Subject: Three-row pot seeder for herb growers

Hello,

We are a small firm that equips greenhouses, each machine built to one grower's order. We need a pot seeder that fills a gap in a potting line: it brings its own short belt, and sows three pots side by side. We expect to sell 20 a year.

Trays are 302 mm wide, 45 mm high and follow each other every 400 mm. Each holds 12 pots in a 100 mm square grid. Rims are 99 mm across, pots 75 to 130 mm high and up to 0.4 kg filled; an empty tray weighs 0.3 kg. The neighbouring belts run 745 mm above the floor, and trays may arrive 30 mm off line.

Each pot gets a pinch of 100 to 200 mm³, of seed 0.5 to 2 mm across. It should be spread over the compost, with no more than 70% in either half and none outside the pot. We need 1,500 rows an hour, and an hour's work from one filling. Changing seed should take five minutes, without tools.

The machine may be 1.9 m long, 0.9 m wide and 90 kg. The filling edge must stay below 1.5 m. It must not tip or shift when someone leans on its top with 150 N, in any direction.

It works among wet compost and dust, with people beside it. Nip points must meet EN 619 and finger gaps ISO 13854, with emergency stops in reach from both sides. There is 230 V and air at 6 bar. The line's M12 eight-pole plug carries the stop loop, 24 V, "running" and "ready".

Our workshop turns, mills, saws, folds, welds and prints plastics. Local suppliers offer castings, mouldings, extrusions, laser and water-jet cutting, plating and painting.

Regards

**Design reasoning**

**1. What the brief asks in numbers**

- 1,500 rows an hour leaves 2.4 s a row.
- An hour's seed is 1,500 × 3 × 151 mm³ = 0.68 litre, with the dose chosen below.
- Trays follow without a gap. On a belt of 1,550 mm between drums they weigh 1,550 / 400 × (12 × 0.4 + 0.3) = 20 kg, or 194 N.
- The worst load on the portal and the stand is the 150 N lean on the top.

**2. Measuring a pinch, not counting seeds**

- A pinch of 1 mm seed is about 150 × 0.6 / 0.52 = 170 seeds. Suction needles that pick one seed each would need that many per pot.
- A pocketed roller would work, but must hold its close gap round a long bore. A flat slide holds it between two flat faces, and lifts out for cleaning.
- The slide is 3 mm stainless 304 with three 8 mm pockets: π/4 × 8² × 3 = 151 mm³. Another dose needs another slide.
- It runs dry between two acetal pieces, with 0.15 mm of play in height, less than the smallest seed. A brush at each port sweeps proud seed back.
- The stroke is 25 mm. It leaves 10 mm of land, half of it under the brush, between fill port and outlet, so the 8 mm pocket never joins them. A 20 mm stroke would leave 5 mm, and seed would run through.

**3. Moving the slide**

- A 16 mm bore cylinder at 6 bar gives 201 mm² × 0.6 = 120 N out and 104 N back. I estimate that the slide needs 30 N, still to be tested.
- The cylinder's ends are the stops, and two reed switches report them.
- The clevis pin sits in a cross slot with 1.5 mm of float each way, so the cylinder needs no fine alignment.
- A milled cover bridges the rod. Left bare, the gap between rod nut and cylinder nose would close from 31 to 6 mm on the return, at up to 104 N, and crush a finger.

**4. Stopping each row under the outlets**

- A belt that never stops would need only 42 mm/s. But seed that falls over 0.2 s would then smear by 8 mm, and the 86 mm bell mouth has only 3.5 mm in hand to the inside of the rim. So the belt stops for each row.
- 90 mm at 150 mm/s, 10 mm at a 20 mm/s creep and two strokes at 120 mm/s take 0.6 + 0.5 + 0.4 = 1.5 s. With 0.5 s for valves and switching, that is 2 s. The seed must land before the belt starts: 0.23 s for 0.26 m and 0.2 s of spread, less the return stroke's 0.2 s, make it 2.2 s.
- A photocell sees the pot's leading edge while the pot's middle is still about 67 mm short of the outlet. The motor's encoder gives 12 × 80 pulses a drum turn, or 0.255 mm each.

**5. Spreading the seed**

- A 7 mm bore drops the dose on the tip of a slim cone inside each bell.
- Bells are 98 mm across, which leaves 2 mm between neighbours at the 100 mm pitch.
- Tubes and bells are turned acetal with M30 × 2 threads, so they unscrew by hand. Sixty of each a year don't justify a mould.
- Cone, spokes and ring are one PETG print. Cone and spokes narrow upward, so they print without support. It snaps into the bell.

**6. Carrying the head over the belt**

- A single post with a free arm leaves one side open. But 150 N on its end, 0.52 m out, makes 78 N m. One M8 joint clamped to 10 kN holds about 10,000 × 0.15 × 0.015 = 22 N m by friction, and would turn. Two posts and a beam of 40 mm slotted profile avoid that.
- The head hangs behind the beam on four M6 screws in barrel nuts. With 7 kg of head, 45 mm out, and a push of 150 N away from the beam on the hopper's rim, 170 mm above the foot of the beam's flat face, each screw sees about (70 × 45 + 150 × 170) / 16 / 4 = 450 N.
- The height moves 15 mm down and 65 mm up. That keeps the bells 25 mm above pots of 68 to 148 mm, the gap that a finger needs; 20 mm would be too little.
- Two clamp bolts hold each post. An M8 rod and a captive knob carry it while they are slack. The full range takes 64 turns on each side, a little at a time; I accept that for a setting that can't drop.

**7. Standing firm**

- Feet under the legs, 229 mm from the middle, would let the machine tip at 75 × 9.81 × 229 / 1,299 = 130 N on the rim of the raised hopper. Foot bars put the feet at 335 mm, which gives 190 N.
- Each foot has two holes for M8 floor anchors, because the controls on the left take some of those 190 N and a wet floor may let the feet slide.
- Two crossed flat bars brace the leg frames along the belt. Two hexagon stays keep the side frames from twisting under the posts.

**8. Driving and guarding the belt**

- Friction takes (194 + 21) N × 0.3 × 0.039 m = 2.5 N m. The 60 W worm gear motor gives 0.19 × 80 × 0.46 = 7.0 N m at 37.5 rpm, or 153 mm/s. The worm holds the belt at rest.
- The motor sits on the keyed drum shaft. An arm takes its reaction, 7.6 / 0.1115 = 68 N at peak.
- Both 75 mm drums are crowned and turn in sealed UCFL204 bearings. The tail bearings move 10 mm each way on jack screws.
- Guards ride on the bearings' nut plates, so their gaps of about 4 mm stay the same as the belt is tensioned.
- Slots let compost out, and a plough sweeps the inside of the return strand.
- Flared side rails open to 387 mm for the 302 mm tray.

**9. Air, wiring and stops**

- Air passes a lockable dump valve, a filter regulator and a 5/2 valve. Two 6 mm tubes rise through a conduit on the left post, with slack for the height setting.
- An IP65 box holds the supply, logic relay, stop relay and motor controller. Three emergency stops share the line's loop. They cut the motor and vent the air.
- Earth leads drain static from slide and hopper.

**How the pieces are made**

- Laser-cut and left flat: slide, plough, torque arm, sensor bracket, and the mounting, lift and nut plates.
- Laser-cut, then folded or rolled: side frames, bed, panels, guards, flares, cylinder and stop brackets, and hopper. Folds have an inside radius of about one thickness or more.
- Sawn and drilled: profiles, legs, foot bars, rails, pillars and stays. Only the leg frames and the hopper are welded.
- Turned: drums, hubs, shafts, rods, drop tubes and bells.
- Milled acetal: base plate, metering block, rod cover and sensor holder.
- Bought: cylinder, valves, motor, bearings, belt, knobs, feet, electrics and fasteners.

**Order of assembly**

1. Weld the leg frames. Join bed, side frames, stays and plough, then add the post mounts with their lift rods, the legs, braces and guide pillars.
2. Fit drums with their nip guards, shafts, bearings, motor and panels.
3. Build the portal, set it on its lift rods and clamp it.
4. Lace the belt round the drums, and fit the end guards.
5. Fit brushes, slide and hopper to the block, and set it on its dowels. Add cylinder, rod cover, pin and knobs.
6. Screw on tubes and bells, fit the guides, run the leads and weigh test doses.
7. In the potting line, level the feet and bolt them to the concrete floor with eight M8 anchors. The model below leaves these out; they must be packed with the machine.

To change seed: with the rod out, dump the air, take out two knobs and the clevis pin, push the rod home, pull the earth plug and lift the block. The slide stays in it and keeps the ports shut until the hopper is tipped out. Pushed 14 mm further, it drops out. Once the block is back on its dowels, the pin's tip hooks into the clevis and draws the rod out again; the rod's cover leaves that eye free.

**Check against the brief**

- Rate: 2.2 s a row against 2.4 s, with 0.5 s of it assumed; to be timed, and the creep shortened if it runs late.
- Dose: the pocket's 151 mm³ lies within 100 to 200, but 2 mm seed hardly stacks in 3 mm, so its fill isn't shown. Doses under 100 mm³ will need wider pockets. Seed above 2.5 mm would jam.
- Filling: met, 1.2 litres in the hopper for 0.68 litre an hour.
- Spread: missed. With the bells 20 mm above the rims, I estimate that seed lands 25 to 45 mm from the pot's middle, just inside the rim, with 57 to 77% in the fuller half, so the 70% limit isn't assured, and very bouncy seed will probably miss it. A second small cone and funnel in each drop tube must mix the stream first; their shape has to be found by test, and they may clog. Tray play of 3 mm can carry seed from 45 to 48 mm, past the rim's inside at 46.5 mm, so "none outside" is missed too. At the 25 mm that fingers need, the seed falls further; the bell mouth must be narrower.
- Belt height: met, 745 mm.
- Pot heights and trays 30 mm off line: met. The bells suit 68 to 148 mm, and the flares leave 42 mm each side.
- Seed change: to be tested. No step needs a tool, and the clevis pin lifts straight up, over 5 mm clear of the rod's cover. Whether fingers grip its clip well, and whether five minutes are enough, a trial must show.
- Length 1.71 m: met. Width: met, about 0.81 m over the air tubes and the fully drawn guide rods.
- Filling edge: met, 1.30 m at the top setting.
- Mass: met, about 75 kg by the volumes of the pieces, guards and braces included; to be weighed.
- Lean of 150 N: met with the feet bolted to concrete, at the price of holes in the floor; the buyer must still confirm that it is concrete. Standing free with a centred mass, the raised hopper's rim takes 190 N, but the controls on the left take some of that, and the feet need a friction of 150 / 736 = 0.20 on a wet floor. Bolted down, even one foot alone on the lifting side would hold 150 × 1,299 / 670 = 291 N, with no weight counted, which is little for two M8 anchors.
- EN 619 nips: missed. The gaps at both drums are under 5 mm, but a hand from below reaches the places where the belt meets the bed's end and the plough. A sheet under the return strand must keep hands out; how it sheds compost has to be worked out.
- Finger gaps: missed. The flares close on the tray from 42 to 3 mm, pots pass about 10 mm from the photocell and can press a finger against it, and a fingertip in the hopper reaches the slide through the ports. An infeed hood that reaches past the photocell and a hopper grid must be drawn. The rest is met, if the bells are set right. The clevis keeps 25 mm ahead of it. Behind it the rod's cover shuts off the closing gap, with no more than 2 mm beside and above the clevis; the pin stays open for quick cleaning. With 83 mm pots the rims pass 110 - 2 - 83 = 25 mm under the bells, as much as a finger needs. The bells must be set at least 25 mm above the highest rim, within their range for pots of 68 to 148 mm. Set lower, they leave a gap where the loose trays can push a finger with up to about 60 N, so a 25 mm gauge must go with the machine.
- Emergency stops: met, one within 0.7 m of any place on either side frame, if need be across the belt.
- Supplies and line plug: met for 230 V, air and signals. At 24 V the machine takes up to 3.96 of 4 A; what the line draws must be asked of the buyer, and may need a larger supply.
- Wet compost and dust: to be tested. The open hopper still needs a lid. Control box, stop stations and bearings are sealed, and the gear motor and valves are bought to IP65.

**What comes next**

1. Work out and draw the sheet under the return strand, the infeed hood and the hopper's grid and lid, which the model below still lacks; no machine may be released without them.
2. Draw the second cone with its funnel, which it still lacks, and narrow the bell mouth.
3. Try cone and funnel on one outlet, with its bell 25 mm above the rim, and test where the seed lands. The second cone changes the seed's speed, so drop tubes, bells and scatter cones all wait for this test, and the machine's release with them.

design.py (build123d, millimetres) builds the pieces and their assembly, and ends with product, the parts list, where each made piece names the folder of its shop programs. Its other words: bodies: what moves as one, the first standing still; joins: how the copies of a body hold; joints: a tree, each at 0 in the pose drawn; holds_by: the pair that keeps a setting, or hand, or load; loose: taken away before the rest moves; stops: copies that meet at the end of a range; couples: gears, screws, belts and cables; cables: drawn only; order: each copy with the way it comes from, and how far; show: about six seconds of the product at work; in_place: wound, tied or threaded where it sits; carries: the load of its use; yearly: how many are made in a year; spec: the ratings, loads, sizes and flows of such a product; drives: what moves each axis; tools: tool points with their payload. Part 1 of 4:

FILE: design.py
"""Three-outlet slide seeder on a portal, over one belt section of a potting line."""

import math

from build123d import *


# ---------------------------------------------------------------- standard parts
PITCH = {3: 0.5, 4: 0.7, 5: 0.8, 6: 1, 8: 1.25, 10: 1.5}
CORE = {3: 2.5, 4: 3.3, 5: 4.2, 6: 5, 8: 6.8, 10: 8.5}
CLEAR = {3: 3.4, 4: 4.5, 5: 5.5, 6: 6.6, 8: 9, 10: 11}
CAP_HEAD = {3: (5.5, 2.5), 4: (7, 3), 5: (8.5, 4), 6: (10, 5), 8: (13, 6)}  # ISO 4762: head, key
BUTTON_HEAD = {5: (9.5, 2.75, 3)}  # ISO 7380: head, height, key
SUNK_KEY = {5: 3, 8: 5}  # ISO 10642
HEXAGON = {5: (8, 3.5, 4.7), 6: (10, 4, 5.2), 8: (13, 5.3, 6.8), 10: (16, 6.4, 8.4), 16: (24, 10, 8)}  # flats, head, nut
WASHER = {4: (4.3, 9, 0.8), 8: (8.4, 16, 1.6), 10: (10.5, 20, 2)}  # ISO 7089
INSERT_D, INSERT_L, INSERT_FLANGE, INSERT_FLANGE_T = 10, 12, 14, 2  # knurled M6 insert, which its screw draws against the flange
BARREL_NUT_D, BARREL_NUT_L, BARREL_NUT_BORE = 14, 16, 14.25  # M6 barrel nut
PORT_THREAD, PORT_PITCH, PORT_TAP, NIPPLE_L = 13.16, 1.337, 11, 9  # G1/4 port and R1/4 nipple
REAMED_PRESS, KNURL_PRESS = 0.03, 0.1  # grip of acetal on steel pins and on knurls
TOOTHED_T, EARTH_LUG_T, EARTH_LUG_L, EARTH_LUG_R = 0.6, 0.8, 18, 2.3  # DIN 6798 washer and ring terminal for M5

# ---------------------------------------------------------------- conveyor
BELT_Z, BELT_W, BELT_T = 745, 370, 3
FRAME_X, FRAME_H, FRAME_FLANGE, FRAME_T = 214, 80, 20, 3
FRAME_Z = BELT_Z - FRAME_H / 2
TAIL_Y, HEAD_Y, FRAME_OVER = -650, 900, 80  # drum axes, and the frame's length past them
BOLT_ROW = 19  # two rows of M8 bolts, above and below the frame's middle
ROWS = (BOLT_ROW, -BOLT_ROW)
BED_T, BED_FLANGE, BED_GAP = 2, 32, 74  # folded slider bed
DRAIN_W, DRAIN_L, DRAIN_X, DRAIN_YS = 6, 60, BELT_W / 2 + 5, (510, 595, 680, 765)  # let compost out beside the belt
BED_X, BED_Z = FRAME_X - FRAME_T, BELT_Z - BELT_T
DRUM_D, DRUM_BORE, DRUM_L, CROWN, CROWN_L = 75, 65, 374, 0.5, 60  # crowned drum
DRUM_Z = BED_Z - DRUM_D / 2
HUB_SEAT, HUB_PRESS, HUB_L, HUB_RIM_D, HUB_RIM_T, BOSS_D, BOSS_L = 67, 0.1, 20, 73, 3, 36, 14
HUB_SCREW_AT, HUB_SCREW_L = HUB_RIM_T + BOSS_L / 2, 8  # M6 set screw
DRUM_KEY_W, DRUM_KEY_L, DRUM_KEY_DEPTH, HUB_KEYWAY, DRUM_KEY_X = 6, 28, 3.5, 2.8, -185  # DIN 6885 A
SHAFT_D, SHAFT_PLAY, SHAFT_X, SHAFT_WAY = 20, 0.04, 250, 26
STUB_D, STUB_PLAY, STUB_X, STUB_L, STUB_TAP = 14, 0.03, -256, 62, 12  # size 030 hollow-shaft gearbox
KEY_W, KEY_L, KEY_DEPTH = 5, 40, 3  # DIN 6885 A
UNIT_BOLTS, UNIT_L, UNIT_FOOT, UNIT_SCREW = 90, 113, 11, 29  # UCFL204 flange bearing
UNIT_BOSS_D, UNIT_GROOVE = 56, 18  # its boss, and the groove for its cap
NUT_PLATE_W, NUT_PLATE_L, NUT_PLATE_T, NUT_PLATE_EYE = 56, 114, 10, 40  # lets the bearings be slackened from outside
GUARD_T, GUARD_H, GUARD_X, GUARD_SCREW, GUARD_TAP = 2, 68, BED_X - 0.5, 18, 10  # ride on the nut plates, so they follow the take-up
NIP_GUARD_TIP, END_GUARD_TIP = 26, 31  # from the drum's axis: under 5 from drum and belt (EN 619)
GUARD_AT, GUARD_EAR_X, GUARD_EAR_TIP = NUT_PLATE_L / 2 + GUARD_T, 192, 1  # the ears close the gap beside the belt
GUARD_SCREWS = [(a * GUARD_SCREW, b * (BED_X - NUT_PLATE_T / 2)) for a in (-1, 1) for b in (-1, 1)]
GUARD_DRAIN_AT, GUARD_DRAIN_PITCH, GUARD_DRAINS = 40, 70, 5
PLOUGH_X, PLOUGH_NOSE, PLOUGH_SWEEP, PLOUGH_W, PLOUGH_T = 188, 85, 130, 36, 12  # sweeps the inside of the return strand
PLOUGH_BAR, PLOUGH_BAR_TAP, PLOUGH_SCREW = 16, 18, 97  # it hangs under a square stay and lies 1 into the belt
STAY_AF, STAY_TAP = 18, 16  # hexagon bar of the frame stays and the arm spacer
TAKE_UP = 10  # travel of the tail bearings each way
JACK_W, JACK_H, JACK_Y = 20, 60, TAIL_Y + 85  # tension block
GEAR_W, GEAR_HUB, GEAR_PCD, WORM_OFFSET, MOTOR_END, ENCODER_END = 56, 63, 65, 30, 175, 190
GEAR_X = STUB_X - GEAR_HUB / 2
ARM_T, ARM_L, ARM_D, ARM_EYE, ARM_TIP_D = 4, 110, 84, 40, 28  # torque arm
ARM_DROP = DRUM_Z - (FRAME_Z - BOLT_ROW)
ARM_X = GEAR_X + GEAR_W / 2
ARM_SPACER_L = -FRAME_X - ARM_X - ARM_T
LEG_W, LEG_B, LEG_T, LEG_FOOT, LEG_TOP, PLUG_T, PLUG_PRESS = 30, 50, 2, 75, 741, 4, 0.2
LEG_X, LEG_YS, TIE_Z, LEG_ACCESS = FRAME_X + LEG_W / 2, (-472, 575), 560, 14
FOOT_BAR_L, FOOT_X, FOOT_H = 720, 335, 70  # the feet stand wide of the legs, against a push from the side
WELD_NUT_AF, WELD_NUT_T = 17, 8  # DIN 929 M10
BRACE_W, BRACE_T, BRACE_R, BRACE_X, BRACE_END, BRACE_KNEE = 25, 3, 6, 20, 15, 20  # two flat bars that cross under the belt
BRACE_SPAN, BRACE_RISE = LEG_YS[1] - LEG_YS[0], TIE_Z + LEG_W / 2 - LEG_FOOT
LEAD_CLIP_YS, LEAD_DROP, LEAD_OFF, EARTH_Y = (380, 480), 12, 5, 310  # clips of the motor lead, and the earth stud

# ---------------------------------------------------------------- pots
POT_PITCH, POT_D, POT_FOOT_D, POT_H = 100, 99, 72, 83
OUTLETS = (-POT_PITCH, 0, POT_PITCH)
TRAY_W, TRAY_H, TRAY_FLOOR, TRAY_ROWS = 302, 45, 2, 4
TRAY_L = TRAY_ROWS * POT_PITCH
TRAY_YS = [POT_PITCH / 2 + k * TRAY_L for k in (-1, 0, 1)]

RAIL, RAIL_X, RAIL_Z, RAIL_FROM, RAIL_TO = 25, 166.5, 780, -420, 284
FLARE_T, FLARE_L, FLARE_ANGLE, FLARE_R, FLARE_KNEE = 5, 230, 10, 8, 3  # gathers a tray from beyond the belt's edge
FLARE_LAP, REBATE_L, REBATE_DEPTH, FLARE_SCREWS, FLARE_TAP = 69, 70, 4.5, (25, 55), 13  # it stands just proud of the rail
ROD_D, ROD_L, ROD_YS = 10, 165, (-240, 260)
ROD_SOCKET, ROD_TAP, SUNK_M5_D = 12, 10, 11.2  # an ISO 10642 M5 draws each rod into its socket
PILLAR_AF, PILLAR_FOOT, PILLAR_TOP, PILLAR_EYE, PILLAR_TAP = 18, 674, 798, ROD_D + 0.2, 22
PILLAR_X = FRAME_X + PILLAR_AF / 2
GUIDE_OUT = FRAME_X - RAIL_X - RAIL / 2  # until the rail meets its pillars
STOP_WIRE, STOP_GROOVE, STOP_RING_AT = 0.8, 0.9, ROD_L - 3  # DIN 7993 wire ring near each rod's end
GUIDE_IN = STOP_RING_AT - GUIDE_OUT - PILLAR_AF
EYE_X, EYE_Y, EYE_D, EYE_L, EYE_RISE, PLUG_L = -156, -22, 18, 55, 14, 22
SHELF_L, SHELF_W, SHELF_T, SHELF_SCREW, SHELF_SLOT, SHELF_TAP = 76, 64, 3, 20, 10, 11
SHELF_Z = RAIL_Z + RAIL / 2
HOLDER_X, HOLDER_L, HOLDER_W, HOLDER_H, HOLDER_BEVEL = -192, 30, 36, 27, 5
HOLDER_SCREW, HOLDER_TAP, HOLDER_BORE = 13.5, 10, 18.25
EYE_Z = SHELF_Z + SHELF_T + EYE_RISE

# ---------------------------------------------------------------- portal
PROFILE, PROFILE_R, SLOT_W, SLOT_LIP, SLOT_ROOM, SLOT_DEPTH = 40, 4, 8, 4.5, 20, 12.25  # 40 x 40, slot 8
PROFILE_WEB, PROFILE_VOID, PROFILE_VOID_AT = 1.75, 6, 15
TOP_Z, CAP_T = 1100, 3
POST_X, POST_Y, POST_L = 262, -105, 555
POST_FOOT = TOP_Z - CAP_T - POST_L
BEAM_FROM, BEAM_TO = -392, POST_X + PROFILE / 2
BEAM_Y, BEAM_Z = POST_Y + PROFILE, TOP_Z - PROFILE / 2
BEAM_BACK = BEAM_Y + PROFILE / 2
BEAM_SEAT, HEAD_SEAT_D = 12.5, 11.5  # the screws seat on the slots' floors
BEAM_SEAT_D = 17  # for the post screws
BASE_SCREW_XS, BRACKET_SCREW_XS = (-170, -72, 43, 141), (-377, -306)
MOUNT_W, MOUNT_H, MOUNT_T, MOUNT_BOLT, SUNK_D = 96, 68, 8, 34, 18
SPACER_T, SPACER_Z, SPACER_FOOT, SPACER_TOP = POST_X - PROFILE / 2 - FRAME_X - MOUNT_T, 710, 615, 790
LIFT_DOWN, LIFT_UP, SLOT_NUT_L, CLAMP_AT = 15, 65, 22, 60  # height setting, for pots of 68 to 148
STOP_ZS = (SPACER_Z - CLAMP_AT - SLOT_NUT_L - LIFT_UP, SPACER_Z + CLAMP_AT + SLOT_NUT_L + LIFT_DOWN)
LIFT_X, POST_TAP = FRAME_X + MOUNT_T + SPACER_T / 2, 20  # a knob on an M8 rod carries each post
LIFT_PLATE_W, LIFT_PLATE_T, LIFT_SLEEVE_D, LIFT_SLEEVE_L = 24, 8, 15, 26  # the knob turns between two plates under the post
LIFT_ROD_L, LIFT_ROD_IN, LIFT_ROD_TAP = 140, 16, 18
LIFT_KNOB_D, LIFT_KNOB_H = 40, 25  # DIN 6336
LIFT_PLATE_ZS = (POST_FOOT - LIFT_PLATE_T, POST_FOOT - 2 * LIFT_PLATE_T - LIFT_SLEEVE_L)
CONDUIT_D, CONDUIT_WALL, CONDUIT_FOOT, CONDUIT_TOP, CONDUIT_OFF, CLIP_ZS = 16, 1.2, 620, 1042, 15, (1032, 760)
CLIP_BACK = 3  # under the clip's screw
CONDUIT_Y = POST_Y - PROFILE / 2 - CONDUIT_OFF

# ---------------------------------------------------------------- metering head
DECK_Z, STROKE = 1091, 25
BASE_FROM, BASE_TO, BASE_W, BASE_T = -268, 200, -2 * BEAM_BACK, 30
GROOVE_W, GROOVE_DEPTH, GROOVE_ENDS = 16, 8, (-204, 122)  # room for the clevis; way out for chaff
OUTLET_D, SOCKET_THREAD, SOCKET_PITCH, SOCKET_TAP, SOCKET_DEPTH = 16, 30, 2, 17, 21  # M30 x 2
BARREL_NUT_Y, HEAD_SCREW_HOLE = -30, 24  # the head screws press the acetal between barrel nuts and beam
HEAD_X, BLOCK_L, BLOCK_W, BLOCK_H, EARS_L, EAR_T = -38, 276, 88, 53, 392, 8
KNOBS, KNOB_STUD = [(HEAD_X + s * 178, -s * 14) for s in (-1, 1)], 35
DOWELS = [(HEAD_X + s * 158, -34) for s in (-1, 1)]
DOWEL_D, DOWEL_L, DOWEL_DEPTH, BUSH_D, BUSH_BORE = 6, 24, 13, 12, 6.2  # knurled bush to DIN 172 sizes on an ISO 8745 grooved pin
NOTCH_W, NOTCH_END = 16, -186  # ends 25 beyond the clevis, so that no finger is crushed (ISO 13854)
SLIDE_W, SLIDE_T, SLIDE_FROM, SLIDE_TO, SLIDE_R, TONGUE_W, POCKET_D = 50, 3, -174, 118, 6, 15, 8  # for seed up to 2.5 across
SLIDE_EYE, SLIDE_FLOAT = 6.2, 1.5  # the clevis pin floats so far each way across the slide
KEEPERS = [(x, s * 30.5) for x in (-135, 70) for s in (-1, 1)]  # washers that keep the slide in the lifted block, as its floor
KEEPER_D, KEEPER_T, KEEPER_TAP, KEEPER_ROOM, KEEPER_ROOM_DEPTH = 15, 1.2, 12.5, 18, 5
RELEASE = 14  # unpinned and pushed so far past the outlets, the slide's notches clear the keepers
CHANNEL_W, CHANNEL_H, CHANNEL_R = SLIDE_W + 0.4, SLIDE_T + 0.15, 6
CHANNEL_FROM, CHANNEL_TO = SLIDE_FROM - STROKE - 5, SLIDE_TO + RELEASE
PORTS = [x - STROKE for x in OUTLETS]
PORT_L, PORT_W, PORT_H, FUNNEL_W, FUNNEL_REACH = 14, 12, 13, 56, 30
BRUSH_AT, BRUSH_W, BRUSH_L, BRUSH_H, BRUSH_BACK, BRUSH_SCREW, BRUSH_TAP = 8, 8, 44, 6, 2.5, 17, 9
HOPPER_L, HOPPER_W, HOPPER_H, HOPPER_T, HOPPER_SEAM = 252, 60, 90, 1.5, 0.4  # butt-welded in the middle of its front
HOPPER_Z = DECK_Z + BLOCK_H
LUG_W, LUG_H, LUG_FOOT, LUG_HOLE, LUG_EYE, LUG_X, LUG_TAP = 20, 18, 14, 9, 5.8, 80, 16
LUGS = [(HEAD_X + a * LUG_X, b) for b in (-1, 1) for a in (-1, 1)]
LUG_SCREWS = [(x, b * (HOPPER_W / 2 + LUG_HOLE)) for x, b in LUGS]
TAB_X, TAB_RISE, TAB_W, TAB_T, TAB_L, RECEPTACLE_L = -95, 12, 6.3, 0.8, 10, 20  # DIN 46244 tab for the hopper's earth lead
FUNNELS = [(x, max(x - FUNNEL_REACH, HEAD_X - (HOPPER_L - HOPPER_W) / 2), min(x + FUNNEL_REACH, HEAD_X + (HOPPER_L - HOPPER_W) / 2)) for x in PORTS]

# ---------------------------------------------------------------- cylinder: ISO 6432, 16 x 25, M16 x 1.5 nose, M6 rod, M5 ports
NOSE_X, AXIS_Z = -286, DECK_Z + SLIDE_T / 2
BORE, BARREL_D, END_D, END_L, NOSE_D, NOSE_L, SPIGOT_L = 16, 17.5, 20, 16, 16, 17, 4
BODY_L, PISTON_ROD_D, ROD_TIP = 56 + STROKE, 6, 38 + STROKE
PISTON_L, SEAL_AT, SEAL_SQUEEZE = 14, 4.5, 0.35
PISTON_X = NOSE_X - END_L - SPIGOT_L - 1 - PISTON_L / 2
AIR_PORT, AIR_SEAT, ELBOW_RISE, ELBOW_L, ELBOW_SWIVEL, AIR_D = 6, 9, 12, 18, 8, 6
CLEVIS_PIN_X = NOSE_X + ROD_TIP + 12  # ISO 8140 clevis
BRACKET_T, BRACKET_L, BRACKET_DROP, BRACKET_EAR, BRACKET_KNEE, BRACKET_EYE = 5, 102, 27, 14, 28, 16.3
BOND_DROP = 20  # earth screw under the cylinder's nose
COVER_X, COVER_L, COVER_W, COVER_H, COVER_ROOM, COVER_SCREW, COVER_TAP = -254, 28, 50, 14, 9, 17, 13  # bridges the rod, and ends short of the clevis pin

# ---------------------------------------------------------------- outlets
TUBE_D, TUBE_TOP = 38, DECK_Z - BASE_T
TUBE_BORE, TUBE_FUNNEL_D, TUBE_FUNNEL_H = 7, 20, 9  # the long narrow bore aims the seed at the cone's tip
TUBE_NOSE_D, TUBE_RELIEF, TUBE_THREAD, TUBE_NOSE, TUBE_TAIL = 27, 4, 14, SOCKET_DEPTH - 0.5, 17  # M30 x 2 at both ends
LIP_Z, BELL_D, BELL_SHOULDER, BELL_CROWN, BELL_R, NECK_D, BELL_H = BELT_Z + 110, 98, 115, 3, 3, 50, 142  # 25 above the rims, so that no finger is crushed
BELL_MOUTH, BELL_STEP, BELL_ROOM, BELL_ROOF, BELL_TAP = 86, 88, 80, 108, 21
BELL_THROAT, TUBE_L = SOCKET_THREAD - SOCKET_PITCH, TUBE_TOP - LIP_Z - BELL_H
CONE_D, CONE_TIP, CONE_H, SPOKE_W, SPOKE_TOP, SPOKES = 14, 1.2, 36, 2, 1, 3  # slim, so that the seed lands inside the pot's rim
RING_D, RING_T, RING_H = BELL_MOUTH - 0.6, 1.5, 8  # carries the cone, and springs in between the spokes
BARB, BARB_ARC, SNAP_AT, SNAP_W, SNAP_DEPTH = 0.5, 14, 2, 4, 0.8  # the ring's barbs, and their groove in the bell
RING_AT = BELL_STEP - RING_H

# ---------------------------------------------------------------- controls, on two panels under the left side frame
PANEL_T, PANEL_FLANGE, PANEL_TOP, PANEL_STEP, PANEL_INSET = 3, 20, 738, 650, 10
AIR_PANEL = {"y": -350, "z": 500, "w": 190, "drop": 105, "bolt": 65}
BOX_PANEL = {"y": 100, "z": 510, "w": 300, "drop": 105, "bolt": 120}
DUMP_AT, FILTER_AT, VALVE_AT, AIR_UNIT = (-35, 60), (11, 60), (45, -80), 40
AIR_WAY, AIR_SCREW, VALVE_WAY, VALVE_PORT, COIL_L = 22, 12, 9, 8, 40
AIR_SCREWS = [(x + s * AIR_SCREW, y) for x, y in (DUMP_AT, FILTER_AT, VALVE_AT) for s in (-1, 1)]
NIPPLE_AT = (FILTER_AT[0] - DUMP_AT[0] - AIR_UNIT) / 2
FILTER_SLOTS, FILTER_PLAY = [(FILTER_AT[0] + s * AIR_SCREW, FILTER_AT[1]) for s in (-1, 1)], 1.5  # take up the nipple's taper threads
BOX_L, BOX_W, BOX_H, BOX_T, LID_H, BOX_TAP = 300, 200, 90, 3, 20, 15
BOX_SCREWS = [(a * 120, b * 75) for a in (-1, 1) for b in (-1, 1)]
LID_SCREWS = [(a * (BOX_L / 2 - 9), b * (BOX_W / 2 - 9)) for a in (-1, 1) for b in (-1, 1)]
DIN_Y, DIN_Z, DIN_L, DIN_SCREW, DIN_W, DIN_H = -8, 12, 260, 122, 35, 7.5  # TS 35 rail
DEVICE_H, GLAND_IN, SOCKET_IN, BUTTON_IN = 90, 8, 12, 28
BREAKER_X, SUPPLY_X, TERMINAL_X, CONTROLLER_X, RELAY_X, LOGIC_X = -106, -61, -13, 11, 32, 78
WALL_FITTINGS = {  # along the box, wall (1 top, -1 bottom), out from the panel, thread
    "main": (-100, 1, 55, 22), "stop": (-35, 1, 55, 22), "reset": (20, 1, 55, 22), "start": (65, 1, 55, 22), "halt": (110, 1, 55, 22),
    "mains": (-100, -1, 55, 20), "rear": (-62, -1, 28, 12), "front": (-24, -1, 64, 12),
    "line": (15, -1, 64, 16), "out": (50, -1, 64, 12), "home": (82, -1, 64, 12), "hose": (116, -1, 64, 16),
    "earth": (-30, -1, 28, 12), "motor": (11, -1, 28, 12), "dump": (45, -1, 28, 12), "valve": (79, -1, 28, 12), "bond": (113, -1, 28, 12)}
GLANDS, OPERATORS = ([name for name, (*_, d) in WALL_FITTINGS.items() if d == size] for size in (12, 22))
SOCKET_H, LINE_THREAD, LINE_TAP = 18, 12, 10  # M12 x 1 line socket
LOCKNUT, LOCKNUT_T = {12: 17, 16: 22, 20: 26, 22: 28}, 4  # flats of the nuts behind the box's walls
ESTOP_YS, ESTOP_Z = {1: -408, -1: 740}, 763  # an emergency stop near each drum, on opposite sides
ESTOP_W, ESTOP_H, ESTOP_AT, ESTOP_SCREW, ESTOP_GLAND, ESTOP_GLAND_WAY = 70, 55, 44, 25, 22, 20
ESTOP_SHELF, ESTOP_DROP, LEAD_TIE_X = 80, 90, 120  # its bracket, and the ties of the front one's lead

# ---------------------------------------------------------------- helpers
ABOVE, BELOW = (Align.CENTER, Align.CENTER, Align.MIN), (Align.CENTER, Align.CENTER, Align.MAX)
UP, DOWN, FRONT, BACK, LEFT, RIGHT = (0, 0, 0), (180, 0, 0), (90, 0, 0), (-90, 0, 0), (0, -90, 0), (0, 90, 0)  # where a piece's z points
SIDES = (-1, 1)
OUTWARD = {-1: LEFT, 1: RIGHT}


def outline(points, plane=Plane.XZ):
    with BuildSketch(plane) as sketch:
        Polygon(*points, align=None)
    return sketch.sketch


def sink(d, depth):
    """A flat-bottomed hole below each current location."""
    Cylinder(d / 2, depth, align=BELOW, mode=Mode.SUBTRACT)


def drilled(d, depth):
    """A blind hole that ends in the drill's point."""
    with BuildPart(mode=Mode.PRIVATE) as drill:
        revolve(outline([(0, 0), (0, -depth - 0.3 * d), (d / 2, -depth), (d / 2, 0)]), Axis.Z)
    add(drill.part, mode=Mode.SUBTRACT)


def tapped(d, depth):
    """A blind thread, drilled three pitches deeper."""
    sink(d, depth)
    drilled(CORE[d], depth + 3 * PITCH[d])


def hexagon(flats, z=0):
    with BuildSketch(Plane.XY.offset(z)) as sketch:
        RegularPolygon(flats / 2, 6, major_radius=False)
    return sketch.sketch


def crowned_hexagon(flats, height):
    r, c = flats / 2, 0.06 * flats
    with BuildPart() as part:
        extrude(hexagon(flats), height)
        revolve(outline([(0, 0), (r, 0), (1.2 * r, c), (1.2 * r, height - c), (r, height), (0, height)]), Axis.Z, mode=Mode.INTERSECT)
    return part.part


def channel(width, depth, t, plane):
    """Section of a folded channel, bent at one thickness: its back lies on the plane's x axis, its flanges point to -y."""
    with BuildSketch(plane) as sketch:
        with Locations((0, -depth)):
            RectangleRounded(width, 2 * depth, 2 * t)
            RectangleRounded(width - 2 * t, 2 * (depth - t), t, mode=Mode.SUBTRACT)
            Rectangle(width, depth, align=(Align.CENTER, Align.MAX), mode=Mode.SUBTRACT)
    return sketch.sketch


def angle(a, b, t, plane):
    """Section of a folded angle, bent at one thickness, with its outer corner at the origin."""
    with BuildSketch(plane) as sketch:
        with Locations((a, b)):
            RectangleRounded(2 * a, 2 * b, 2 * t)
            RectangleRounded(2 * (a - t), 2 * (b - t), t, mode=Mode.SUBTRACT)
        Rectangle(a, b, align=(Align.MIN, Align.MIN), mode=Mode.INTERSECT)
    return sketch.sketch


def polar(r, degrees, x=0, y=0):
    return x + r * math.cos(math.radians(degrees)), y + r * math.sin(math.radians(degrees))


def radial(degrees, r, z):
    """A place on a round wall whose z points outward."""
    return Rot(0, 0, degrees) * Location((r, 0, z), RIGHT)


def profile_section():
    """Outline and voids of the slotted profile."""
    h, lip, floor, room = PROFILE / 2, PROFILE / 2 - SLOT_LIP, PROFILE / 2 - SLOT_DEPTH, SLOT_ROOM / 2
    flank = [(SLOT_W / 2, h), (SLOT_W / 2, lip), (room, lip), (room, room + PROFILE_WEB), (floor - PROFILE_WEB, floor)]
    side = [polar(PROFILE_R, a, h - PROFILE_R, h - PROFILE_R) for a in range(0, 91, 15)] + flank + [(-x, y) for x, y in reversed(flank)]
    void = [(PROFILE_VOID_AT + a * PROFILE_VOID / 2, PROFILE_VOID_AT + b * PROFILE_VOID / 2) for a, b in ((1, 1), (-1, 1), (-1, -1), (1, -1))]
    turns = ((1, 0), (0, 1), (-1, 0), (0, -1))
    edge = [(c * x - s * y, s * x + c * y) for c, s in turns for x, y in side]
    voids = [[(c * x - s * y, s * x + c * y) for x, y in void] for c, s in turns]
    return edge, voids + [[polar(CORE[8] / 2, a) for a in range(0, 360, 15)]], flank


def profile(plane):
    flank = profile_section()[2]
    with BuildSketch(plane) as sketch:
        RectangleRounded(PROFILE, PROFILE, PROFILE_R)
        with PolarLocations(0, 4):
            Polygon(*[(-x, y) for x, y in flank], *reversed(flank), align=None, mode=Mode.SUBTRACT)
        with GridLocations(2 * PROFILE_VOID_AT, 2 * PROFILE_VOID_AT, 2, 2):
            Rectangle(PROFILE_VOID, PROFILE_VOID, mode=Mode.SUBTRACT)
        Circle(CORE[8] / 2, mode=Mode.SUBTRACT)
    return sketch.sketch


def stations(side):
    """Where pairs of M8 bolts pass through a side frame."""
    panels = [p["y"] + s * p["bolt"] for p in (AIR_PANEL, BOX_PANEL) for s in SIDES]
    return sorted([*LEG_YS, *ROD_YS, JACK_Y, ESTOP_YS[side], POST_Y - MOUNT_BOLT, POST_Y + MOUNT_BOLT, *(panels if side < 0 else [])])


# ---------------------------------------------------------------- made pieces: portal
def make_post():
    with BuildPart() as part:
        extrude(profile(Plane.XY), POST_L)
        with Locations(Location((0, 0, 0), DOWN)):
            sink(8, POST_TAP)  # M8
    return part.part


def make_beam():
    with BuildPart() as part:
        extrude(profile(Plane.YZ.offset(BEAM_FROM)), BEAM_TO - BEAM_FROM)
        with Locations(*[Location((s * POST_X, PROFILE / 2, 0), BACK) for s in SIDES]):
            sink(BEAM_SEAT_D, BEAM_SEAT)
            sink(CLEAR[8], PROFILE)
        with Locations(*[Location((x, -PROFILE / 2, 0), FRONT) for x in BASE_SCREW_XS + BRACKET_SCREW_XS]):
            sink(HEAD_SEAT_D, BEAM_SEAT)
            sink(CLEAR[6], PROFILE)
    return part.part


def make_post_spacer():
    with BuildPart() as part:
        with Locations(((SPACER_FOOT + SPACER_TOP) / 2 - SPACER_Z, 0)):
            Box(SPACER_TOP - SPACER_FOOT, PROFILE, SPACER_T, align=ABOVE)
        with Locations(*[(s * CLAMP_AT, 0, SPACER_T) for s in SIDES]):
            sink(CLEAR[8], SPACER_T)
        with Locations(*[(FRAME_Z - SPACER_Z + row, 0, 0) for row in ROWS]):
            Hole(8 / 2)  # M8
        with Locations(Location((SPACER_FOOT - SPACER_Z, 0, SPACER_T / 2), LEFT)):
            tapped(8, LIFT_ROD_TAP)
    return part.part


def make_lift_plate():
    """Under the post's foot, whose middle is the origin; it reaches in to the lift rod."""
    with BuildPart() as part:
        with BuildSketch():
            with Locations(((LIFT_X - POST_X) / 2, 0)):
                SlotCenterToCenter(POST_X - LIFT_X, LIFT_PLATE_W)
            with Locations((0, 0), (LIFT_X - POST_X, 0)):
                Circle(CLEAR[8] / 2, mode=Mode.SUBTRACT)
        extrude(amount=LIFT_PLATE_T)
    return part.part


def make_mounting_plate():
    with BuildPart() as part:
        with BuildSketch():
            RectangleRounded(MOUNT_H, MOUNT_W, 6)
            with GridLocations(2 * BOLT_ROW, 2 * MOUNT_BOLT, 2, 2):
                Circle(CLEAR[8] / 2, mode=Mode.SUBTRACT)
        extrude(amount=MOUNT_T)
        with Locations(*[Location((row, 0, 0), DOWN) for row in ROWS]):
            CounterSinkHole(CLEAR[8] / 2, SUNK_D / 2, counter_sink_angle=90)  # ISO 10642 M8
    return part.part


def make_conduit():
    return make_ring(CONDUIT_D - 2 * CONDUIT_WALL, CONDUIT_D, CONDUIT_TOP - CONDUIT_FOOT)


# ---------------------------------------------------------------- made pieces: metering head
def make_base_plate():
    with BuildPart() as part:
        with Locations(((BASE_FROM + BASE_TO) / 2, 0, 0)):
            Box(BASE_TO - BASE_FROM, BASE_W, BASE_T, align=BELOW)
        with BuildSketch():
            for edge, end in zip((BASE_FROM, BASE_TO), GROOVE_ENDS):
                SlotCenterPoint((edge, 0), (end, 0), GROOVE_W)
        extrude(amount=-GROOVE_DEPTH, mode=Mode.SUBTRACT)
        with Locations(*[Location((x, 0, -BASE_T), DOWN) for x in OUTLETS]):
            sink(OUTLET_D, BASE_T)
            sink(SOCKET_THREAD - SOCKET_PITCH, SOCKET_DEPTH)
            sink(SOCKET_THREAD, SOCKET_TAP)
        with Locations(*[Location((x, y, -BASE_T), DOWN) for x, y in KNOBS]):
            sink(CLEAR[6], BASE_T)
            drilled(INSERT_D - KNURL_PRESS, INSERT_L + 1)
        with Locations(*[Location((x, -BASE_W / 2, BEAM_Z - DECK_Z), FRONT) for x in BASE_SCREW_XS]):
            sink(CLEAR[6], HEAD_SCREW_HOLE)
        with Locations(*[(x, BARREL_NUT_Y, BEAM_Z - DECK_Z + BARREL_NUT_L / 2) for x in BASE_SCREW_XS]):
            sink(BARREL_NUT_BORE, BASE_T)
        with Locations(*KEEPERS):
            sink(KEEPER_ROOM, KEEPER_ROOM_DEPTH)
        with Locations(*[(COVER_X, s * COVER_SCREW) for s in SIDES]):
            tapped(5, COVER_TAP)
        with Locations(*DOWELS):
            sink(DOWEL_D - REAMED_PRESS, DOWEL_DEPTH)
            drilled(DOWEL_D - 0.2, DOWEL_DEPTH + 1)
    return part.part


def make_metering_block():
    with BuildPart() as part:
        with Locations((HEAD_X, 0, 0)):
            Box(EARS_L, BLOCK_W, EAR_T, align=ABOVE)
            Box(BLOCK_L, BLOCK_W, BLOCK_H, align=ABOVE)
        for port, left, right in FUNNELS:
            with BuildSketch(Plane.XY.offset(PORT_H)) as throat:
                with Locations((port, 0)):
                    SlotOverall(PORT_L, PORT_W)
            with BuildSketch(Plane.XY.offset(BLOCK_H)):
                with Locations(((left + right) / 2, 0)):
                    SlotOverall(right - left + FUNNEL_W, FUNNEL_W)
            loft(ruled=True, mode=Mode.SUBTRACT)
            extrude(throat.sketch, -PORT_H, mode=Mode.SUBTRACT)
        with BuildSketch():
            with Locations(((CHANNEL_FROM + CHANNEL_TO) / 2, 0)):
                RectangleRounded(CHANNEL_TO - CHANNEL_FROM, CHANNEL_W, CHANNEL_R)
        extrude(amount=CHANNEL_H, mode=Mode.SUBTRACT)
        with BuildSketch():
            with Locations(*[(x + BRUSH_AT, 0) for x in PORTS]):
                SlotOverall(BRUSH_L, BRUSH_W, rotation=90)
        extrude(amount=CHANNEL_H + BRUSH_H, mode=Mode.SUBTRACT)
        with BuildSketch():
            SlotCenterPoint((HEAD_X - EARS_L / 2, 0), (NOTCH_END, 0), NOTCH_W)
        extrude(amount=EAR_T, mode=Mode.SUBTRACT)
        with Locations(*[Location((x + BRUSH_AT, BRUSH_SCREW, CHANNEL_H + BRUSH_H), DOWN) for x in PORTS]):
            tapped(3, BRUSH_TAP)
        with Locations(*[(x, y, BLOCK_H) for x, y in LUG_SCREWS]):
            tapped(5, LUG_TAP)
        with Locations(*[Location((x, y, 0), DOWN) for x, y in KEEPERS]):
            tapped(5, KEEPER_TAP)
        with Locations(*[(x, y, EAR_T) for x, y in KNOBS]):
            sink(CLEAR[6], EAR_T)
        with Locations(*[(x, y, EAR_T) for x, y in DOWELS]):
            sink(BUSH_D - KNURL_PRESS, EAR_T)
    return part.part


def make_slide():
    with BuildPart() as part:
        with BuildSketch() as plan:
            with Locations(((SLIDE_FROM + SLIDE_TO) / 2, 0)):
                RectangleRounded(SLIDE_TO - SLIDE_FROM, SLIDE_W, SLIDE_R)
            SlotCenterPoint((SLIDE_FROM, 0), (CLEVIS_PIN_X, 0), TONGUE_W)
            fillet([v for v in plan.vertices() if math.isclose(v.X, SLIDE_FROM) and math.isclose(abs(v.Y), TONGUE_W / 2)], SLIDE_R / 2)
            with Locations(*[(x - RELEASE, y) for x, y in KEEPERS]):
                Circle(KEEPER_D / 2 + 1, mode=Mode.SUBTRACT)
            with Locations((CLEVIS_PIN_X, 0)):
                SlotCenterToCenter(2 * SLIDE_FLOAT, SLIDE_EYE, rotation=90, mode=Mode.SUBTRACT)
        extrude(amount=SLIDE_T)
        with Locations(*[(x, 0) for x in OUTLETS]):
            Hole(POCKET_D / 2)
    return part.part


def make_hopper():
    with BuildPart() as part:
        with BuildSketch():
            SlotOverall(HOPPER_L, HOPPER_W)
            SlotOverall(HOPPER_L - 2 * HOPPER_T, HOPPER_W - 2 * HOPPER_T, mode=Mode.SUBTRACT)
            Rectangle(HOPPER_SEAM, HOPPER_W, align=(Align.CENTER, Align.MAX), mode=Mode.SUBTRACT)
        extrude(amount=HOPPER_H)
    return part.part


def make_hopper_lug():
    with BuildPart() as part:
        extrude(angle(LUG_FOOT, LUG_H, HOPPER_T, Plane.YZ), LUG_W / 2, both=True)
        with Locations((0, LUG_HOLE, HOPPER_T)):
            sink(LUG_EYE, HOPPER_T)
    return part.part


def make_cylinder_bracket():
    with BuildPart() as part:
        corner = Plane((BRACKET_T, BEAM_BACK, -BRACKET_DROP), x_dir=(0, 1, 0), z_dir=(0, 0, 1))
        extrude(angle(BRACKET_EAR - BEAM_BACK, BRACKET_L + BRACKET_T, BRACKET_T, corner), BRACKET_DROP)
        with BuildSketch(Plane.YZ):
            Circle(BRACKET_EAR)
            Polygon((-BRACKET_KNEE, 0), (0, 0), polar(BRACKET_EAR, 120), align=None)
        extrude(amount=BRACKET_T)
        with Locations(Location((BRACKET_T, 0, 0), RIGHT)):
            sink(BRACKET_EYE, BRACKET_T)
        with Locations(Location((0, 0, -BOND_DROP), LEFT)):
            sink(5, BRACKET_T)  # M5
        with Locations(*[Location((x - NOSE_X, BEAM_BACK, BEAM_Z - AXIS_Z), FRONT) for x in BRACKET_SCREW_XS]):
            sink(CLEAR[6], BRACKET_T)
    return part.part


def make_rod_cover():
    """Stands astride the groove, so that no finger gets between rod nut and cylinder nose."""
    with BuildPart() as part:
        Box(COVER_L, COVER_W, COVER_H, align=ABOVE)
        Box(COVER_L, GROOVE_W, COVER_ROOM, align=ABOVE, mode=Mode.SUBTRACT)
        with Locations(*[(0, s * COVER_SCREW, COVER_H) for s in SIDES]):
            sink(CLEAR[5], COVER_H)
    return part.part


def make_drop_tube():
    bore, r, nose, crest, end = TUBE_BORE / 2, TUBE_D / 2, TUBE_NOSE_D / 2, SOCKET_THREAD / 2, -TUBE_L - TUBE_TAIL
    with BuildPart() as part:
        revolve(outline([(bore, end), (nose, end), (crest, end + crest - nose), (crest, -TUBE_L - TUBE_RELIEF), (nose, -TUBE_L - TUBE_RELIEF), (nose, -TUBE_L), (r, -TUBE_L),
                         (r, 0), (nose, 0), (nose, TUBE_RELIEF), (crest, TUBE_RELIEF), (crest, TUBE_THREAD), (nose, TUBE_THREAD + crest - nose), (nose, TUBE_NOSE),
                         (TUBE_FUNNEL_D / 2, TUBE_NOSE), (bore, TUBE_NOSE - TUBE_FUNNEL_H)]), Axis.Z)
    return part.part


def make_bell():
    mouth, crest = BELL_MOUTH / 2, SOCKET_THREAD / 2
    with BuildPart() as part:
        with BuildSketch(Plane.XZ) as wall:
            Polygon((mouth + 1, 0), (BELL_D / 2 - 1, 0), (BELL_D / 2, 1), (BELL_D / 2, BELL_SHOULDER), (NECK_D / 2, BELL_SHOULDER + BELL_CROWN),
                    (NECK_D / 2, BELL_H - 2), (NECK_D / 2 - 2, BELL_H), (crest + 0.5, BELL_H), (crest, BELL_H - 0.5), (crest, BELL_H - BELL_TAP),
                    (BELL_THROAT / 2, BELL_H - BELL_TAP), (BELL_THROAT / 2, BELL_ROOF), (BELL_ROOM / 2, BELL_ROOF), (BELL_ROOM / 2, BELL_STEP),
                    (mouth, BELL_STEP), (mouth, 1), align=None)
            fillet([v for v in wall.vertices() if math.isclose(v.Y, BELL_SHOULDER)], BELL_R)
            with Locations((mouth, RING_AT + SNAP_AT)):
                Rectangle(SNAP_DEPTH, SNAP_W, align=(Align.MIN, Align.MIN), mode=Mode.SUBTRACT)
        revolve(axis=Axis.Z)
    return part.part


def make_scatter_cone():
    """Cone, spokes and ring in one. The barbs slope both ways, so that it pulls out of the bell for cleaning."""
    r, tip, foot = RING_D / 2, BELL_MOUTH / 2 + BARB, SNAP_AT - 0.2
    with BuildPart() as spoke:
        extrude(outline([(-SPOKE_W / 2, 0), (SPOKE_W / 2, 0), (SPOKE_TOP / 2, RING_H), (-SPOKE_TOP / 2, RING_H)], Plane.YZ), r - RING_T / 2)
    with BuildPart() as barb:
        revolve(outline([(r - RING_T, foot), (r, foot), (tip, foot + tip - r), (tip, foot + 1.4), (r, foot + SNAP_W), (r - RING_T, foot + SNAP_W)]), Axis.Z, BARB_ARC)
    with BuildPart() as part:
        add(make_ring(RING_D - 2 * RING_T, RING_D, RING_H))
        with PolarLocations(0, SPOKES):
            add(spoke.part)
        with PolarLocations(0, SPOKES, 180 / SPOKES - BARB_ARC / 2):
            add(barb.part)
        revolve(outline([(0, 0), (CONE_D / 2, 0), (CONE_D / 2, RING_H), (CONE_TIP / 2, CONE_H), (0, CONE_H)]), Axis.Z)
    return part.part


# ---------------------------------------------------------------- made pieces: side guides
def make_guide_rail():
    h = RAIL / 2
    with BuildPart() as part:
        extrude(outline([(h, RAIL_FROM), (h, RAIL_TO), (-h, RAIL_TO), (-h, RAIL_FROM + REBATE_L), (REBATE_DEPTH - h, RAIL_FROM + REBATE_L), (REBATE_DEPTH - h, RAIL_FROM)], Plane.XY), h, both=True)
        with Locations(*[Location((h, y, 0), RIGHT) for y in ROD_YS]):
            sink(PILLAR_EYE, ROD_SOCKET)
        with Locations(*[Location((-h, y, 0), LEFT) for y in ROD_YS]):
            CounterSinkHole(CLEAR[5] / 2, SUNK_M5_D / 2, counter_sink_angle=90)
        with Locations(*[Location((REBATE_DEPTH - h, RAIL_FROM + y, 0), LEFT) for y in FLARE_SCREWS]):
            tapped(5, FLARE_TAP)
    return part.part


def make_rail_flare():
    """The face that the trays meet is x = 0, and y = 0 lies at the rail's end."""
    knee = (FLARE_T / 2, -FLARE_KNEE)
    with BuildPart() as part:
        with BuildLine():
            FilletPolyline((FLARE_T / 2, FLARE_LAP), knee, polar(FLARE_L, FLARE_ANGLE - 90, *knee), radius=FLARE_R + FLARE_T / 2)
        with BuildSketch(Plane.XZ.offset(-FLARE_LAP)):
            Rectangle(FLARE_T, RAIL, align=(Align.MIN, Align.CENTER))
        sweep()
        with Locations(*[Location((0, y, 0), LEFT) for y in FLARE_SCREWS]):
            CounterSinkHole(CLEAR[5] / 2, SUNK_M5_D / 2, counter_sink_angle=90)
    return part.part


def make_guide_rod():
    with BuildPart() as part:
        with Locations((0, 0, ROD_L)):
            Cylinder(ROD_D / 2, ROD_L + ROD_SOCKET, align=BELOW)
        chamfer(part.edges().filter_by(GeomType.CIRCLE), 0.5)
        with Locations(Location((0, 0, -ROD_SOCKET), DOWN)):
            tapped(5, ROD_TAP)
        with BuildSketch(Plane.XY.offset(STOP_RING_AT)):
            Circle(ROD_D)
            Circle((ROD_D - STOP_WIRE) / 2, mode=Mode.SUBTRACT)
        extrude(amount=STOP_GROOVE, mode=Mode.SUBTRACT)
    return part.part


def make_guide_pillar():
    with BuildPart() as part:
        extrude(hexagon(PILLAR_AF, PILLAR_FOOT - RAIL_Z), PILLAR_TOP - PILLAR_FOOT)
        with Locations(radial(90, PILLAR_AF / 2, 0)):
            sink(PILLAR_EYE, PILLAR_AF)
        with Locations((0, 0, PILLAR_TOP - RAIL_Z)):
            tapped(8, PILLAR_TAP)
        with Locations(*[radial(90, PILLAR_AF / 2, FRAME_Z + row - RAIL_Z) for row in ROWS]):
            sink(8, PILLAR_AF)  # M8
    return part.part


def make_sensor_bracket():
    with BuildPart() as part:
        with BuildSketch():
            with Locations(((RAIL - SHELF_L) / 2, 0)):
                RectangleRounded(SHELF_L, SHELF_W, 4)
            with Locations(*[(0, s * SHELF_SCREW) for s in SIDES]):
                Circle(CLEAR[5] / 2, mode=Mode.SUBTRACT)
            with Locations(*[(HOLDER_X + RAIL_X, s * HOLDER_SCREW) for s in SIDES]):
                SlotCenterToCenter(SHELF_SLOT, CLEAR[4], rotation=90, mode=Mode.SUBTRACT)  # trims where the row stops
        extrude(amount=SHELF_T)
    return part.part


def make_sensor_rail():
    with BuildPart() as part:
        add(make_guide_rail())
        with Locations(*[Location((0, EYE_Y + s * SHELF_SCREW, -RAIL / 2), DOWN) for s in SIDES]):
            tapped(5, SHELF_TAP)
    return part.part


def make_sensor_holder():
    with BuildPart() as part:
        Box(HOLDER_L, HOLDER_W, HOLDER_H, align=ABOVE)
        chamfer(part.edges().filter_by(Axis.X).group_by(Axis.Z)[-1], HOLDER_BEVEL)
        with Locations(Location((HOLDER_L / 2, 0, EYE_RISE), RIGHT)):
            sink(HOLDER_BORE, HOLDER_L)
        with Locations(*[Location((0, s * HOLDER_SCREW, 0), DOWN) for s in SIDES]):
            tapped(4, HOLDER_TAP)
    return part.part


# ---------------------------------------------------------------- made pieces: conveyor
def side_frame(side):
    """The web's outer face is z = 0 and the flanges point to -z; x points up on the left side and down on the right."""
    up, drum = -side, -side * (DRUM_Z - FRAME_Z)
    with BuildPart() as part:
        extrude(channel(FRAME_H, FRAME_FLANGE, FRAME_T, Plane.XZ.offset(-HEAD_Y - FRAME_OVER)), HEAD_Y - TAIL_Y + 2 * FRAME_OVER)
        with BuildSketch():
            with Locations(*[(row, y) for y in stations(side) for row in ROWS]):
                Circle(CLEAR[8] / 2)
            for along, d in ((-UNIT_BOLTS / 2, CLEAR[10]), (0, SHAFT_WAY), (UNIT_BOLTS / 2, CLEAR[10])):
                with Locations((drum, HEAD_Y + along)):
                    Circle(d / 2)
                with Locations((drum, TAIL_Y + along)):
                    SlotCenterToCenter(2 * TAKE_UP, d, rotation=90)
            if side < 0:
                with Locations((-up * BOLT_ROW, HEAD_Y - ARM_L)):
                    Circle(CLEAR[8] / 2)
                with Locations(*[(-up * BOLT_ROW, y) for y in (*LEAD_CLIP_YS, EARTH_Y)]):
                    Circle(CLEAR[5] / 2)
        extrude(amount=-FRAME_T, mode=Mode.SUBTRACT)
    return part.part


def make_left_frame():
    return side_frame(-1)


def make_right_frame():
    return side_frame(1)


def make_bed():
    with BuildPart() as part:
        extrude(channel(2 * BED_X, BED_FLANGE, BED_T, Plane.XZ.offset(BED_GAP - HEAD_Y)), HEAD_Y - TAIL_Y - 2 * BED_GAP)
        with Locations(*[Location((s * BED_X, y, FRAME_Z + BOLT_ROW - BED_Z), OUTWARD[s]) for s in SIDES for y in stations(s)]):
            sink(CLEAR[8], BED_T)
        with BuildSketch():
            with Locations(*[(s * DRAIN_X, y) for s in SIDES for y in DRAIN_YS]):
                SlotOverall(DRAIN_L, DRAIN_W, rotation=90)
        extrude(amount=-BED_T, mode=Mode.SUBTRACT)
    return part.part


def square_tube(w, b, plane):
    with BuildSketch(plane) as sketch:
        RectangleRounded(w, b, 2 * LEG_T)
        RectangleRounded(w - 2 * LEG_T, b - 2 * LEG_T, LEG_T, mode=Mode.SUBTRACT)
    return sketch.sketch


def make_leg():
    with BuildPart() as part:
        extrude(square_tube(LEG_W, LEG_B, Plane.XY), LEG_TOP - LEG_FOOT)
        with Locations(*[Location((LEG_W / 2, 0, FRAME_Z + row - LEG_FOOT), RIGHT) for row in ROWS]):
            sink(CLEAR[8], LEG_W)
            sink(LEG_ACCESS, LEG_T)
    return part.part


def brace_seat():
    """A brace's screw clamps the tube's upper wall only: its head goes in through the lower, which also vents the tube."""
    with BuildPart(mode=Mode.PRIVATE) as drill:
        Cylinder(CLEAR[8] / 2, LEG_W)
        Cylinder(LEG_ACCESS / 2, LEG_W / 2, align=BELOW)
    add(drill.part, mode=Mode.SUBTRACT)


def make_leg_tie():
    with BuildPart() as part:
        extrude(square_tube(LEG_W, LEG_W, Plane.YZ), FRAME_X, both=True)
        with Locations((-BRACE_X, 0)):
            brace_seat()
    return part.part


def make_foot_bar():
    with BuildPart() as part:
        extrude(square_tube(LEG_B, LEG_W, Plane.YZ), FOOT_BAR_L / 2, both=True)
        with Locations(*[Location((s * FOOT_X, 0, -LEG_W / 2), DOWN) for s in SIDES]):
            sink(CLEAR[10], LEG_T)
        with Locations((BRACE_X, 0)):
            brace_seat()
    return part.part


def make_brace():
    """From the top of one leg frame's foot bar to the top of the other's tie."""
    with BuildPart() as part:
        with BuildLine(Plane.YZ):
            FilletPolyline((-BRACE_END, 0), (BRACE_KNEE, 0), (BRACE_SPAN - BRACE_KNEE, BRACE_RISE), (BRACE_SPAN + BRACE_END, BRACE_RISE), radius=BRACE_R)
        with BuildSketch(Plane.XZ.offset(BRACE_END)):
            Rectangle(BRACE_W, BRACE_T)
        sweep()
        with Locations((0, 0), (0, BRACE_SPAN, BRACE_RISE)):
            Hole(CLEAR[8] / 2)
    return part.part


def make_drum_tube():
    r, seat, end = DRUM_D / 2, HUB_SEAT / 2, DRUM_L / 2
    half = [(r, end - CROWN_L), (r - CROWN, end), (seat + 0.5, end), (seat, end - 0.5), (seat, end - HUB_L - 1), (DRUM_BORE / 2, end - HUB_L - 1)]
    with BuildPart() as part:
        revolve(outline(half + [(x, -z) for x, z in reversed(half)]), Axis.Z)
    return part.part


def make_drum_hub():
    bore, seat, top = SHAFT_D / 2, (HUB_SEAT + HUB_PRESS) / 2, HUB_RIM_T + BOSS_L
    with BuildPart() as part:
        revolve(outline([(bore + 0.5, -HUB_L), (seat - 0.5, -HUB_L), (seat, 1.5 - HUB_L), (seat, 0), (HUB_RIM_D / 2, 0), (HUB_RIM_D / 2, HUB_RIM_T), (BOSS_D / 2, HUB_RIM_T),
                         (BOSS_D / 2, top - 1), (BOSS_D / 2 - 1, top), (bore + 0.5, top), (bore, top - 0.5), (bore, 0.5 - HUB_L)]), Axis.Z)
        with Locations(radial(90, BOSS_D / 2, HUB_SCREW_AT)):
            sink(6, BOSS_D / 2)  # M6
    return part.part


def make_drive_hub():
    with BuildPart() as part:
        add(make_drum_hub())
        with BuildSketch(Plane.XY.offset(-HUB_L)):
            Rectangle(SHAFT_D / 2 + HUB_KEYWAY, DRUM_KEY_W, align=(Align.MIN, Align.CENTER))
        extrude(amount=HUB_L + HUB_RIM_T + BOSS_L, mode=Mode.SUBTRACT)
    return part.part


def make_tail_shaft():
    with BuildPart() as part:
        Cylinder((SHAFT_D - SHAFT_PLAY) / 2, 2 * SHAFT_X)
        chamfer(part.edges().filter_by(GeomType.CIRCLE), 1)
    return part.part


def make_drive_shaft():
    r, stub, tip = (SHAFT_D - SHAFT_PLAY) / 2, (STUB_D - STUB_PLAY) / 2, STUB_L - STUB_X
    with BuildPart() as part:
        revolve(outline([(0, -SHAFT_X), (r - 1, -SHAFT_X), (r, 1 - SHAFT_X), (r, -STUB_X - 1), (r - 1, -STUB_X), (stub, -STUB_X), (stub, tip - 1), (stub - 1, tip), (0, tip)]), Axis.Z)
        with BuildSketch(Plane.YZ.offset(SHAFT_D / 2 - DRUM_KEY_DEPTH)):
            with Locations((0, -DRUM_KEY_X)):
                SlotOverall(DRUM_KEY_L, DRUM_KEY_W, rotation=90)
        extrude(amount=DRUM_KEY_W, mode=Mode.SUBTRACT)
        with BuildSketch(Plane.YZ.offset(STUB_D / 2 - KEY_DEPTH)):
            with Locations((0, tip - STUB_L / 2)):
                SlotOverall(KEY_L, KEY_W, rotation=90)
        extrude(amount=KEY_W, mode=Mode.SUBTRACT)
        with Locations((0, 0, tip)):
            tapped(5, STUB_TAP)
    return part.part

def make_torque_arm():
    reach, heading = math.hypot(ARM_DROP, ARM_L), math.degrees(math.atan2(-ARM_L, ARM_DROP))
    flare = math.degrees(math.acos((ARM_D - ARM_TIP_D) / 2 / reach))
    with BuildPart() as part:
        with BuildSketch():
            with BuildLine():
                root = ThreePointArc(*[polar(ARM_D / 2, heading + a) for a in (flare, 180, -flare)])
                tip = ThreePointArc(*[polar(ARM_TIP_D / 2, heading + a, ARM_DROP, -ARM_L) for a in (-flare, 0, flare)])
                Line(root @ 1, tip @ 0)
                Line(tip @ 1, root @ 0)
            make_face()
            Circle(ARM_EYE / 2, mode=Mode.SUBTRACT)
            with PolarLocations(GEAR_PCD / 2, 4, 45):
                Circle(CLEAR[6] / 2, mode=Mode.SUBTRACT)
            with Locations((ARM_DROP, -ARM_L)):
                Circle(CLEAR[8] / 2, mode=Mode.SUBTRACT)
        extrude(amount=ARM_T)
    return part.part


def make_arm_spacer():
    with BuildPart() as part:
        extrude(hexagon(STAY_AF), ARM_SPACER_L)
        Hole(CORE[8] / 2)
        with Locations((0, 0, ARM_SPACER_L), Location((0, 0, 0), DOWN)):
            sink(8, STAY_TAP)  # M8
    return part.part


def make_frame_stay():
    """Keeps the side frames from twisting under the portal."""
    with BuildPart() as part:
        extrude(hexagon(STAY_AF), BED_X, both=True)
        with Locations((0, 0, BED_X), Location((0, 0, -BED_X), DOWN)):
            tapped(8, STAY_TAP)
    return part.part


def make_nut_plate():
    with BuildPart() as part:
        with BuildSketch():
            RectangleRounded(NUT_PLATE_W, NUT_PLATE_L, 4)
            Circle(NUT_PLATE_EYE / 2, mode=Mode.SUBTRACT)
        extrude(amount=NUT_PLATE_T)
        with GridLocations(0, UNIT_BOLTS, 1, 2):
            Hole(10 / 2)  # M10
        with Locations(*[Location((a * GUARD_SCREW, s * NUT_PLATE_L / 2, NUT_PLATE_T / 2), way) for a in SIDES for s, way in zip(SIDES, (FRONT, BACK))]):
            tapped(4, GUARD_TAP)
    return part.part


def guard(tip):
    """A channel that lies across the belt, along y. Its back is z = 0, its flanges reach toward the drum, and x points up."""
    with BuildPart() as part:
        extrude(channel(GUARD_H, GUARD_AT - GUARD_EAR_TIP, GUARD_T, Plane.XZ), GUARD_X, both=True)
        with Locations((0, 0, tip - GUARD_AT)):
            Box(GUARD_H, 2 * GUARD_EAR_X, tip, align=BELOW, mode=Mode.SUBTRACT)
        with Locations(*GUARD_SCREWS):
            sink(CLEAR[4], GUARD_T)
    return part.part


def make_nip_guard():
    """Inside the belt's loop, it fills both wedges between belt and drum."""
    return guard(NIP_GUARD_TIP)


def make_end_guard():
    """Shuts the frame's end, and is the dead plate over which the trays pass; its lower flange is slotted for compost."""
    with BuildPart() as part:
        add(guard(END_GUARD_TIP))
        with BuildSketch(Plane.YZ.offset(-GUARD_H / 2)):
            with Locations((0, GUARD_DRAIN_AT - GUARD_AT)), GridLocations(GUARD_DRAIN_PITCH, 0, GUARD_DRAINS, 1):
                SlotOverall(DRAIN_L, DRAIN_W)
        extrude(amount=GUARD_T, mode=Mode.SUBTRACT)
    return part.part


def make_plough():
    """Its nose meets the return strand first, and sheds the compost over both edges."""
    edge = [(-PLOUGH_X, PLOUGH_NOSE - PLOUGH_SWEEP), (0, PLOUGH_NOSE), (PLOUGH_X, PLOUGH_NOSE - PLOUGH_SWEEP)]
    with BuildPart() as part:
        extrude(outline([(x, y - PLOUGH_W) for x, y in edge] + edge[::-1], Plane.XY), -PLOUGH_T)
        with Locations(*[(s * PLOUGH_SCREW, 0) for s in SIDES]):
            Hole(5 / 2)  # M5
    return part.part


def make_plough_stay():
    with BuildPart() as part:
        Box(2 * BED_X, PLOUGH_BAR, PLOUGH_BAR)
        with Locations(*[Location((s * BED_X, 0, 0), OUTWARD[s]) for s in SIDES]):
            tapped(8, PLOUGH_BAR_TAP)
        with Locations(*[(s * PLOUGH_SCREW, 0) for s in SIDES]):
            Hole(CLEAR[5] / 2)
    return part.part


def make_tension_block():
    with BuildPart() as part:
        Box(JACK_H, JACK_W, JACK_W, align=ABOVE)
        with Locations(*[(row, 0, JACK_W) for row in ROWS], Location((DRUM_Z - FRAME_Z, JACK_W / 2, JACK_W / 2), BACK)):
            sink(8, JACK_W)  # M8
    return part.part


def panel(size, screws, d):
    """The face that carries the controls is z = 0, and y points up; two flanges stiffen it behind."""
    with BuildPart() as part:
        extrude(channel(size["w"], PANEL_FLANGE, PANEL_T, Plane.XZ.offset(size["z"] - PANEL_STEP)), PANEL_STEP - size["z"] + size["drop"])
        with Locations((0, (PANEL_TOP + PANEL_STEP) / 2 - size["z"])):
            Box(size["w"] - 2 * PANEL_INSET, PANEL_TOP - PANEL_STEP, PANEL_T, align=BELOW)
        with Locations(*[(s * size["bolt"], FRAME_Z + row - size["z"]) for s in SIDES for row in ROWS]):
            sink(CLEAR[8], PANEL_T)
        with Locations(*screws):
            sink(CLEAR[d], PANEL_T)
    return part.part


def make_air_panel():
    with BuildPart() as part:
        add(panel(AIR_PANEL, AIR_SCREWS, 4))
        with BuildSketch():
            with Locations(*FILTER_SLOTS):
                SlotCenterToCenter(2 * FILTER_PLAY, CLEAR[4])
        extrude(amount=-PANEL_T, mode=Mode.SUBTRACT)
    return part.part


def make_box_panel():
    return panel(BOX_PANEL, BOX_SCREWS, 5)
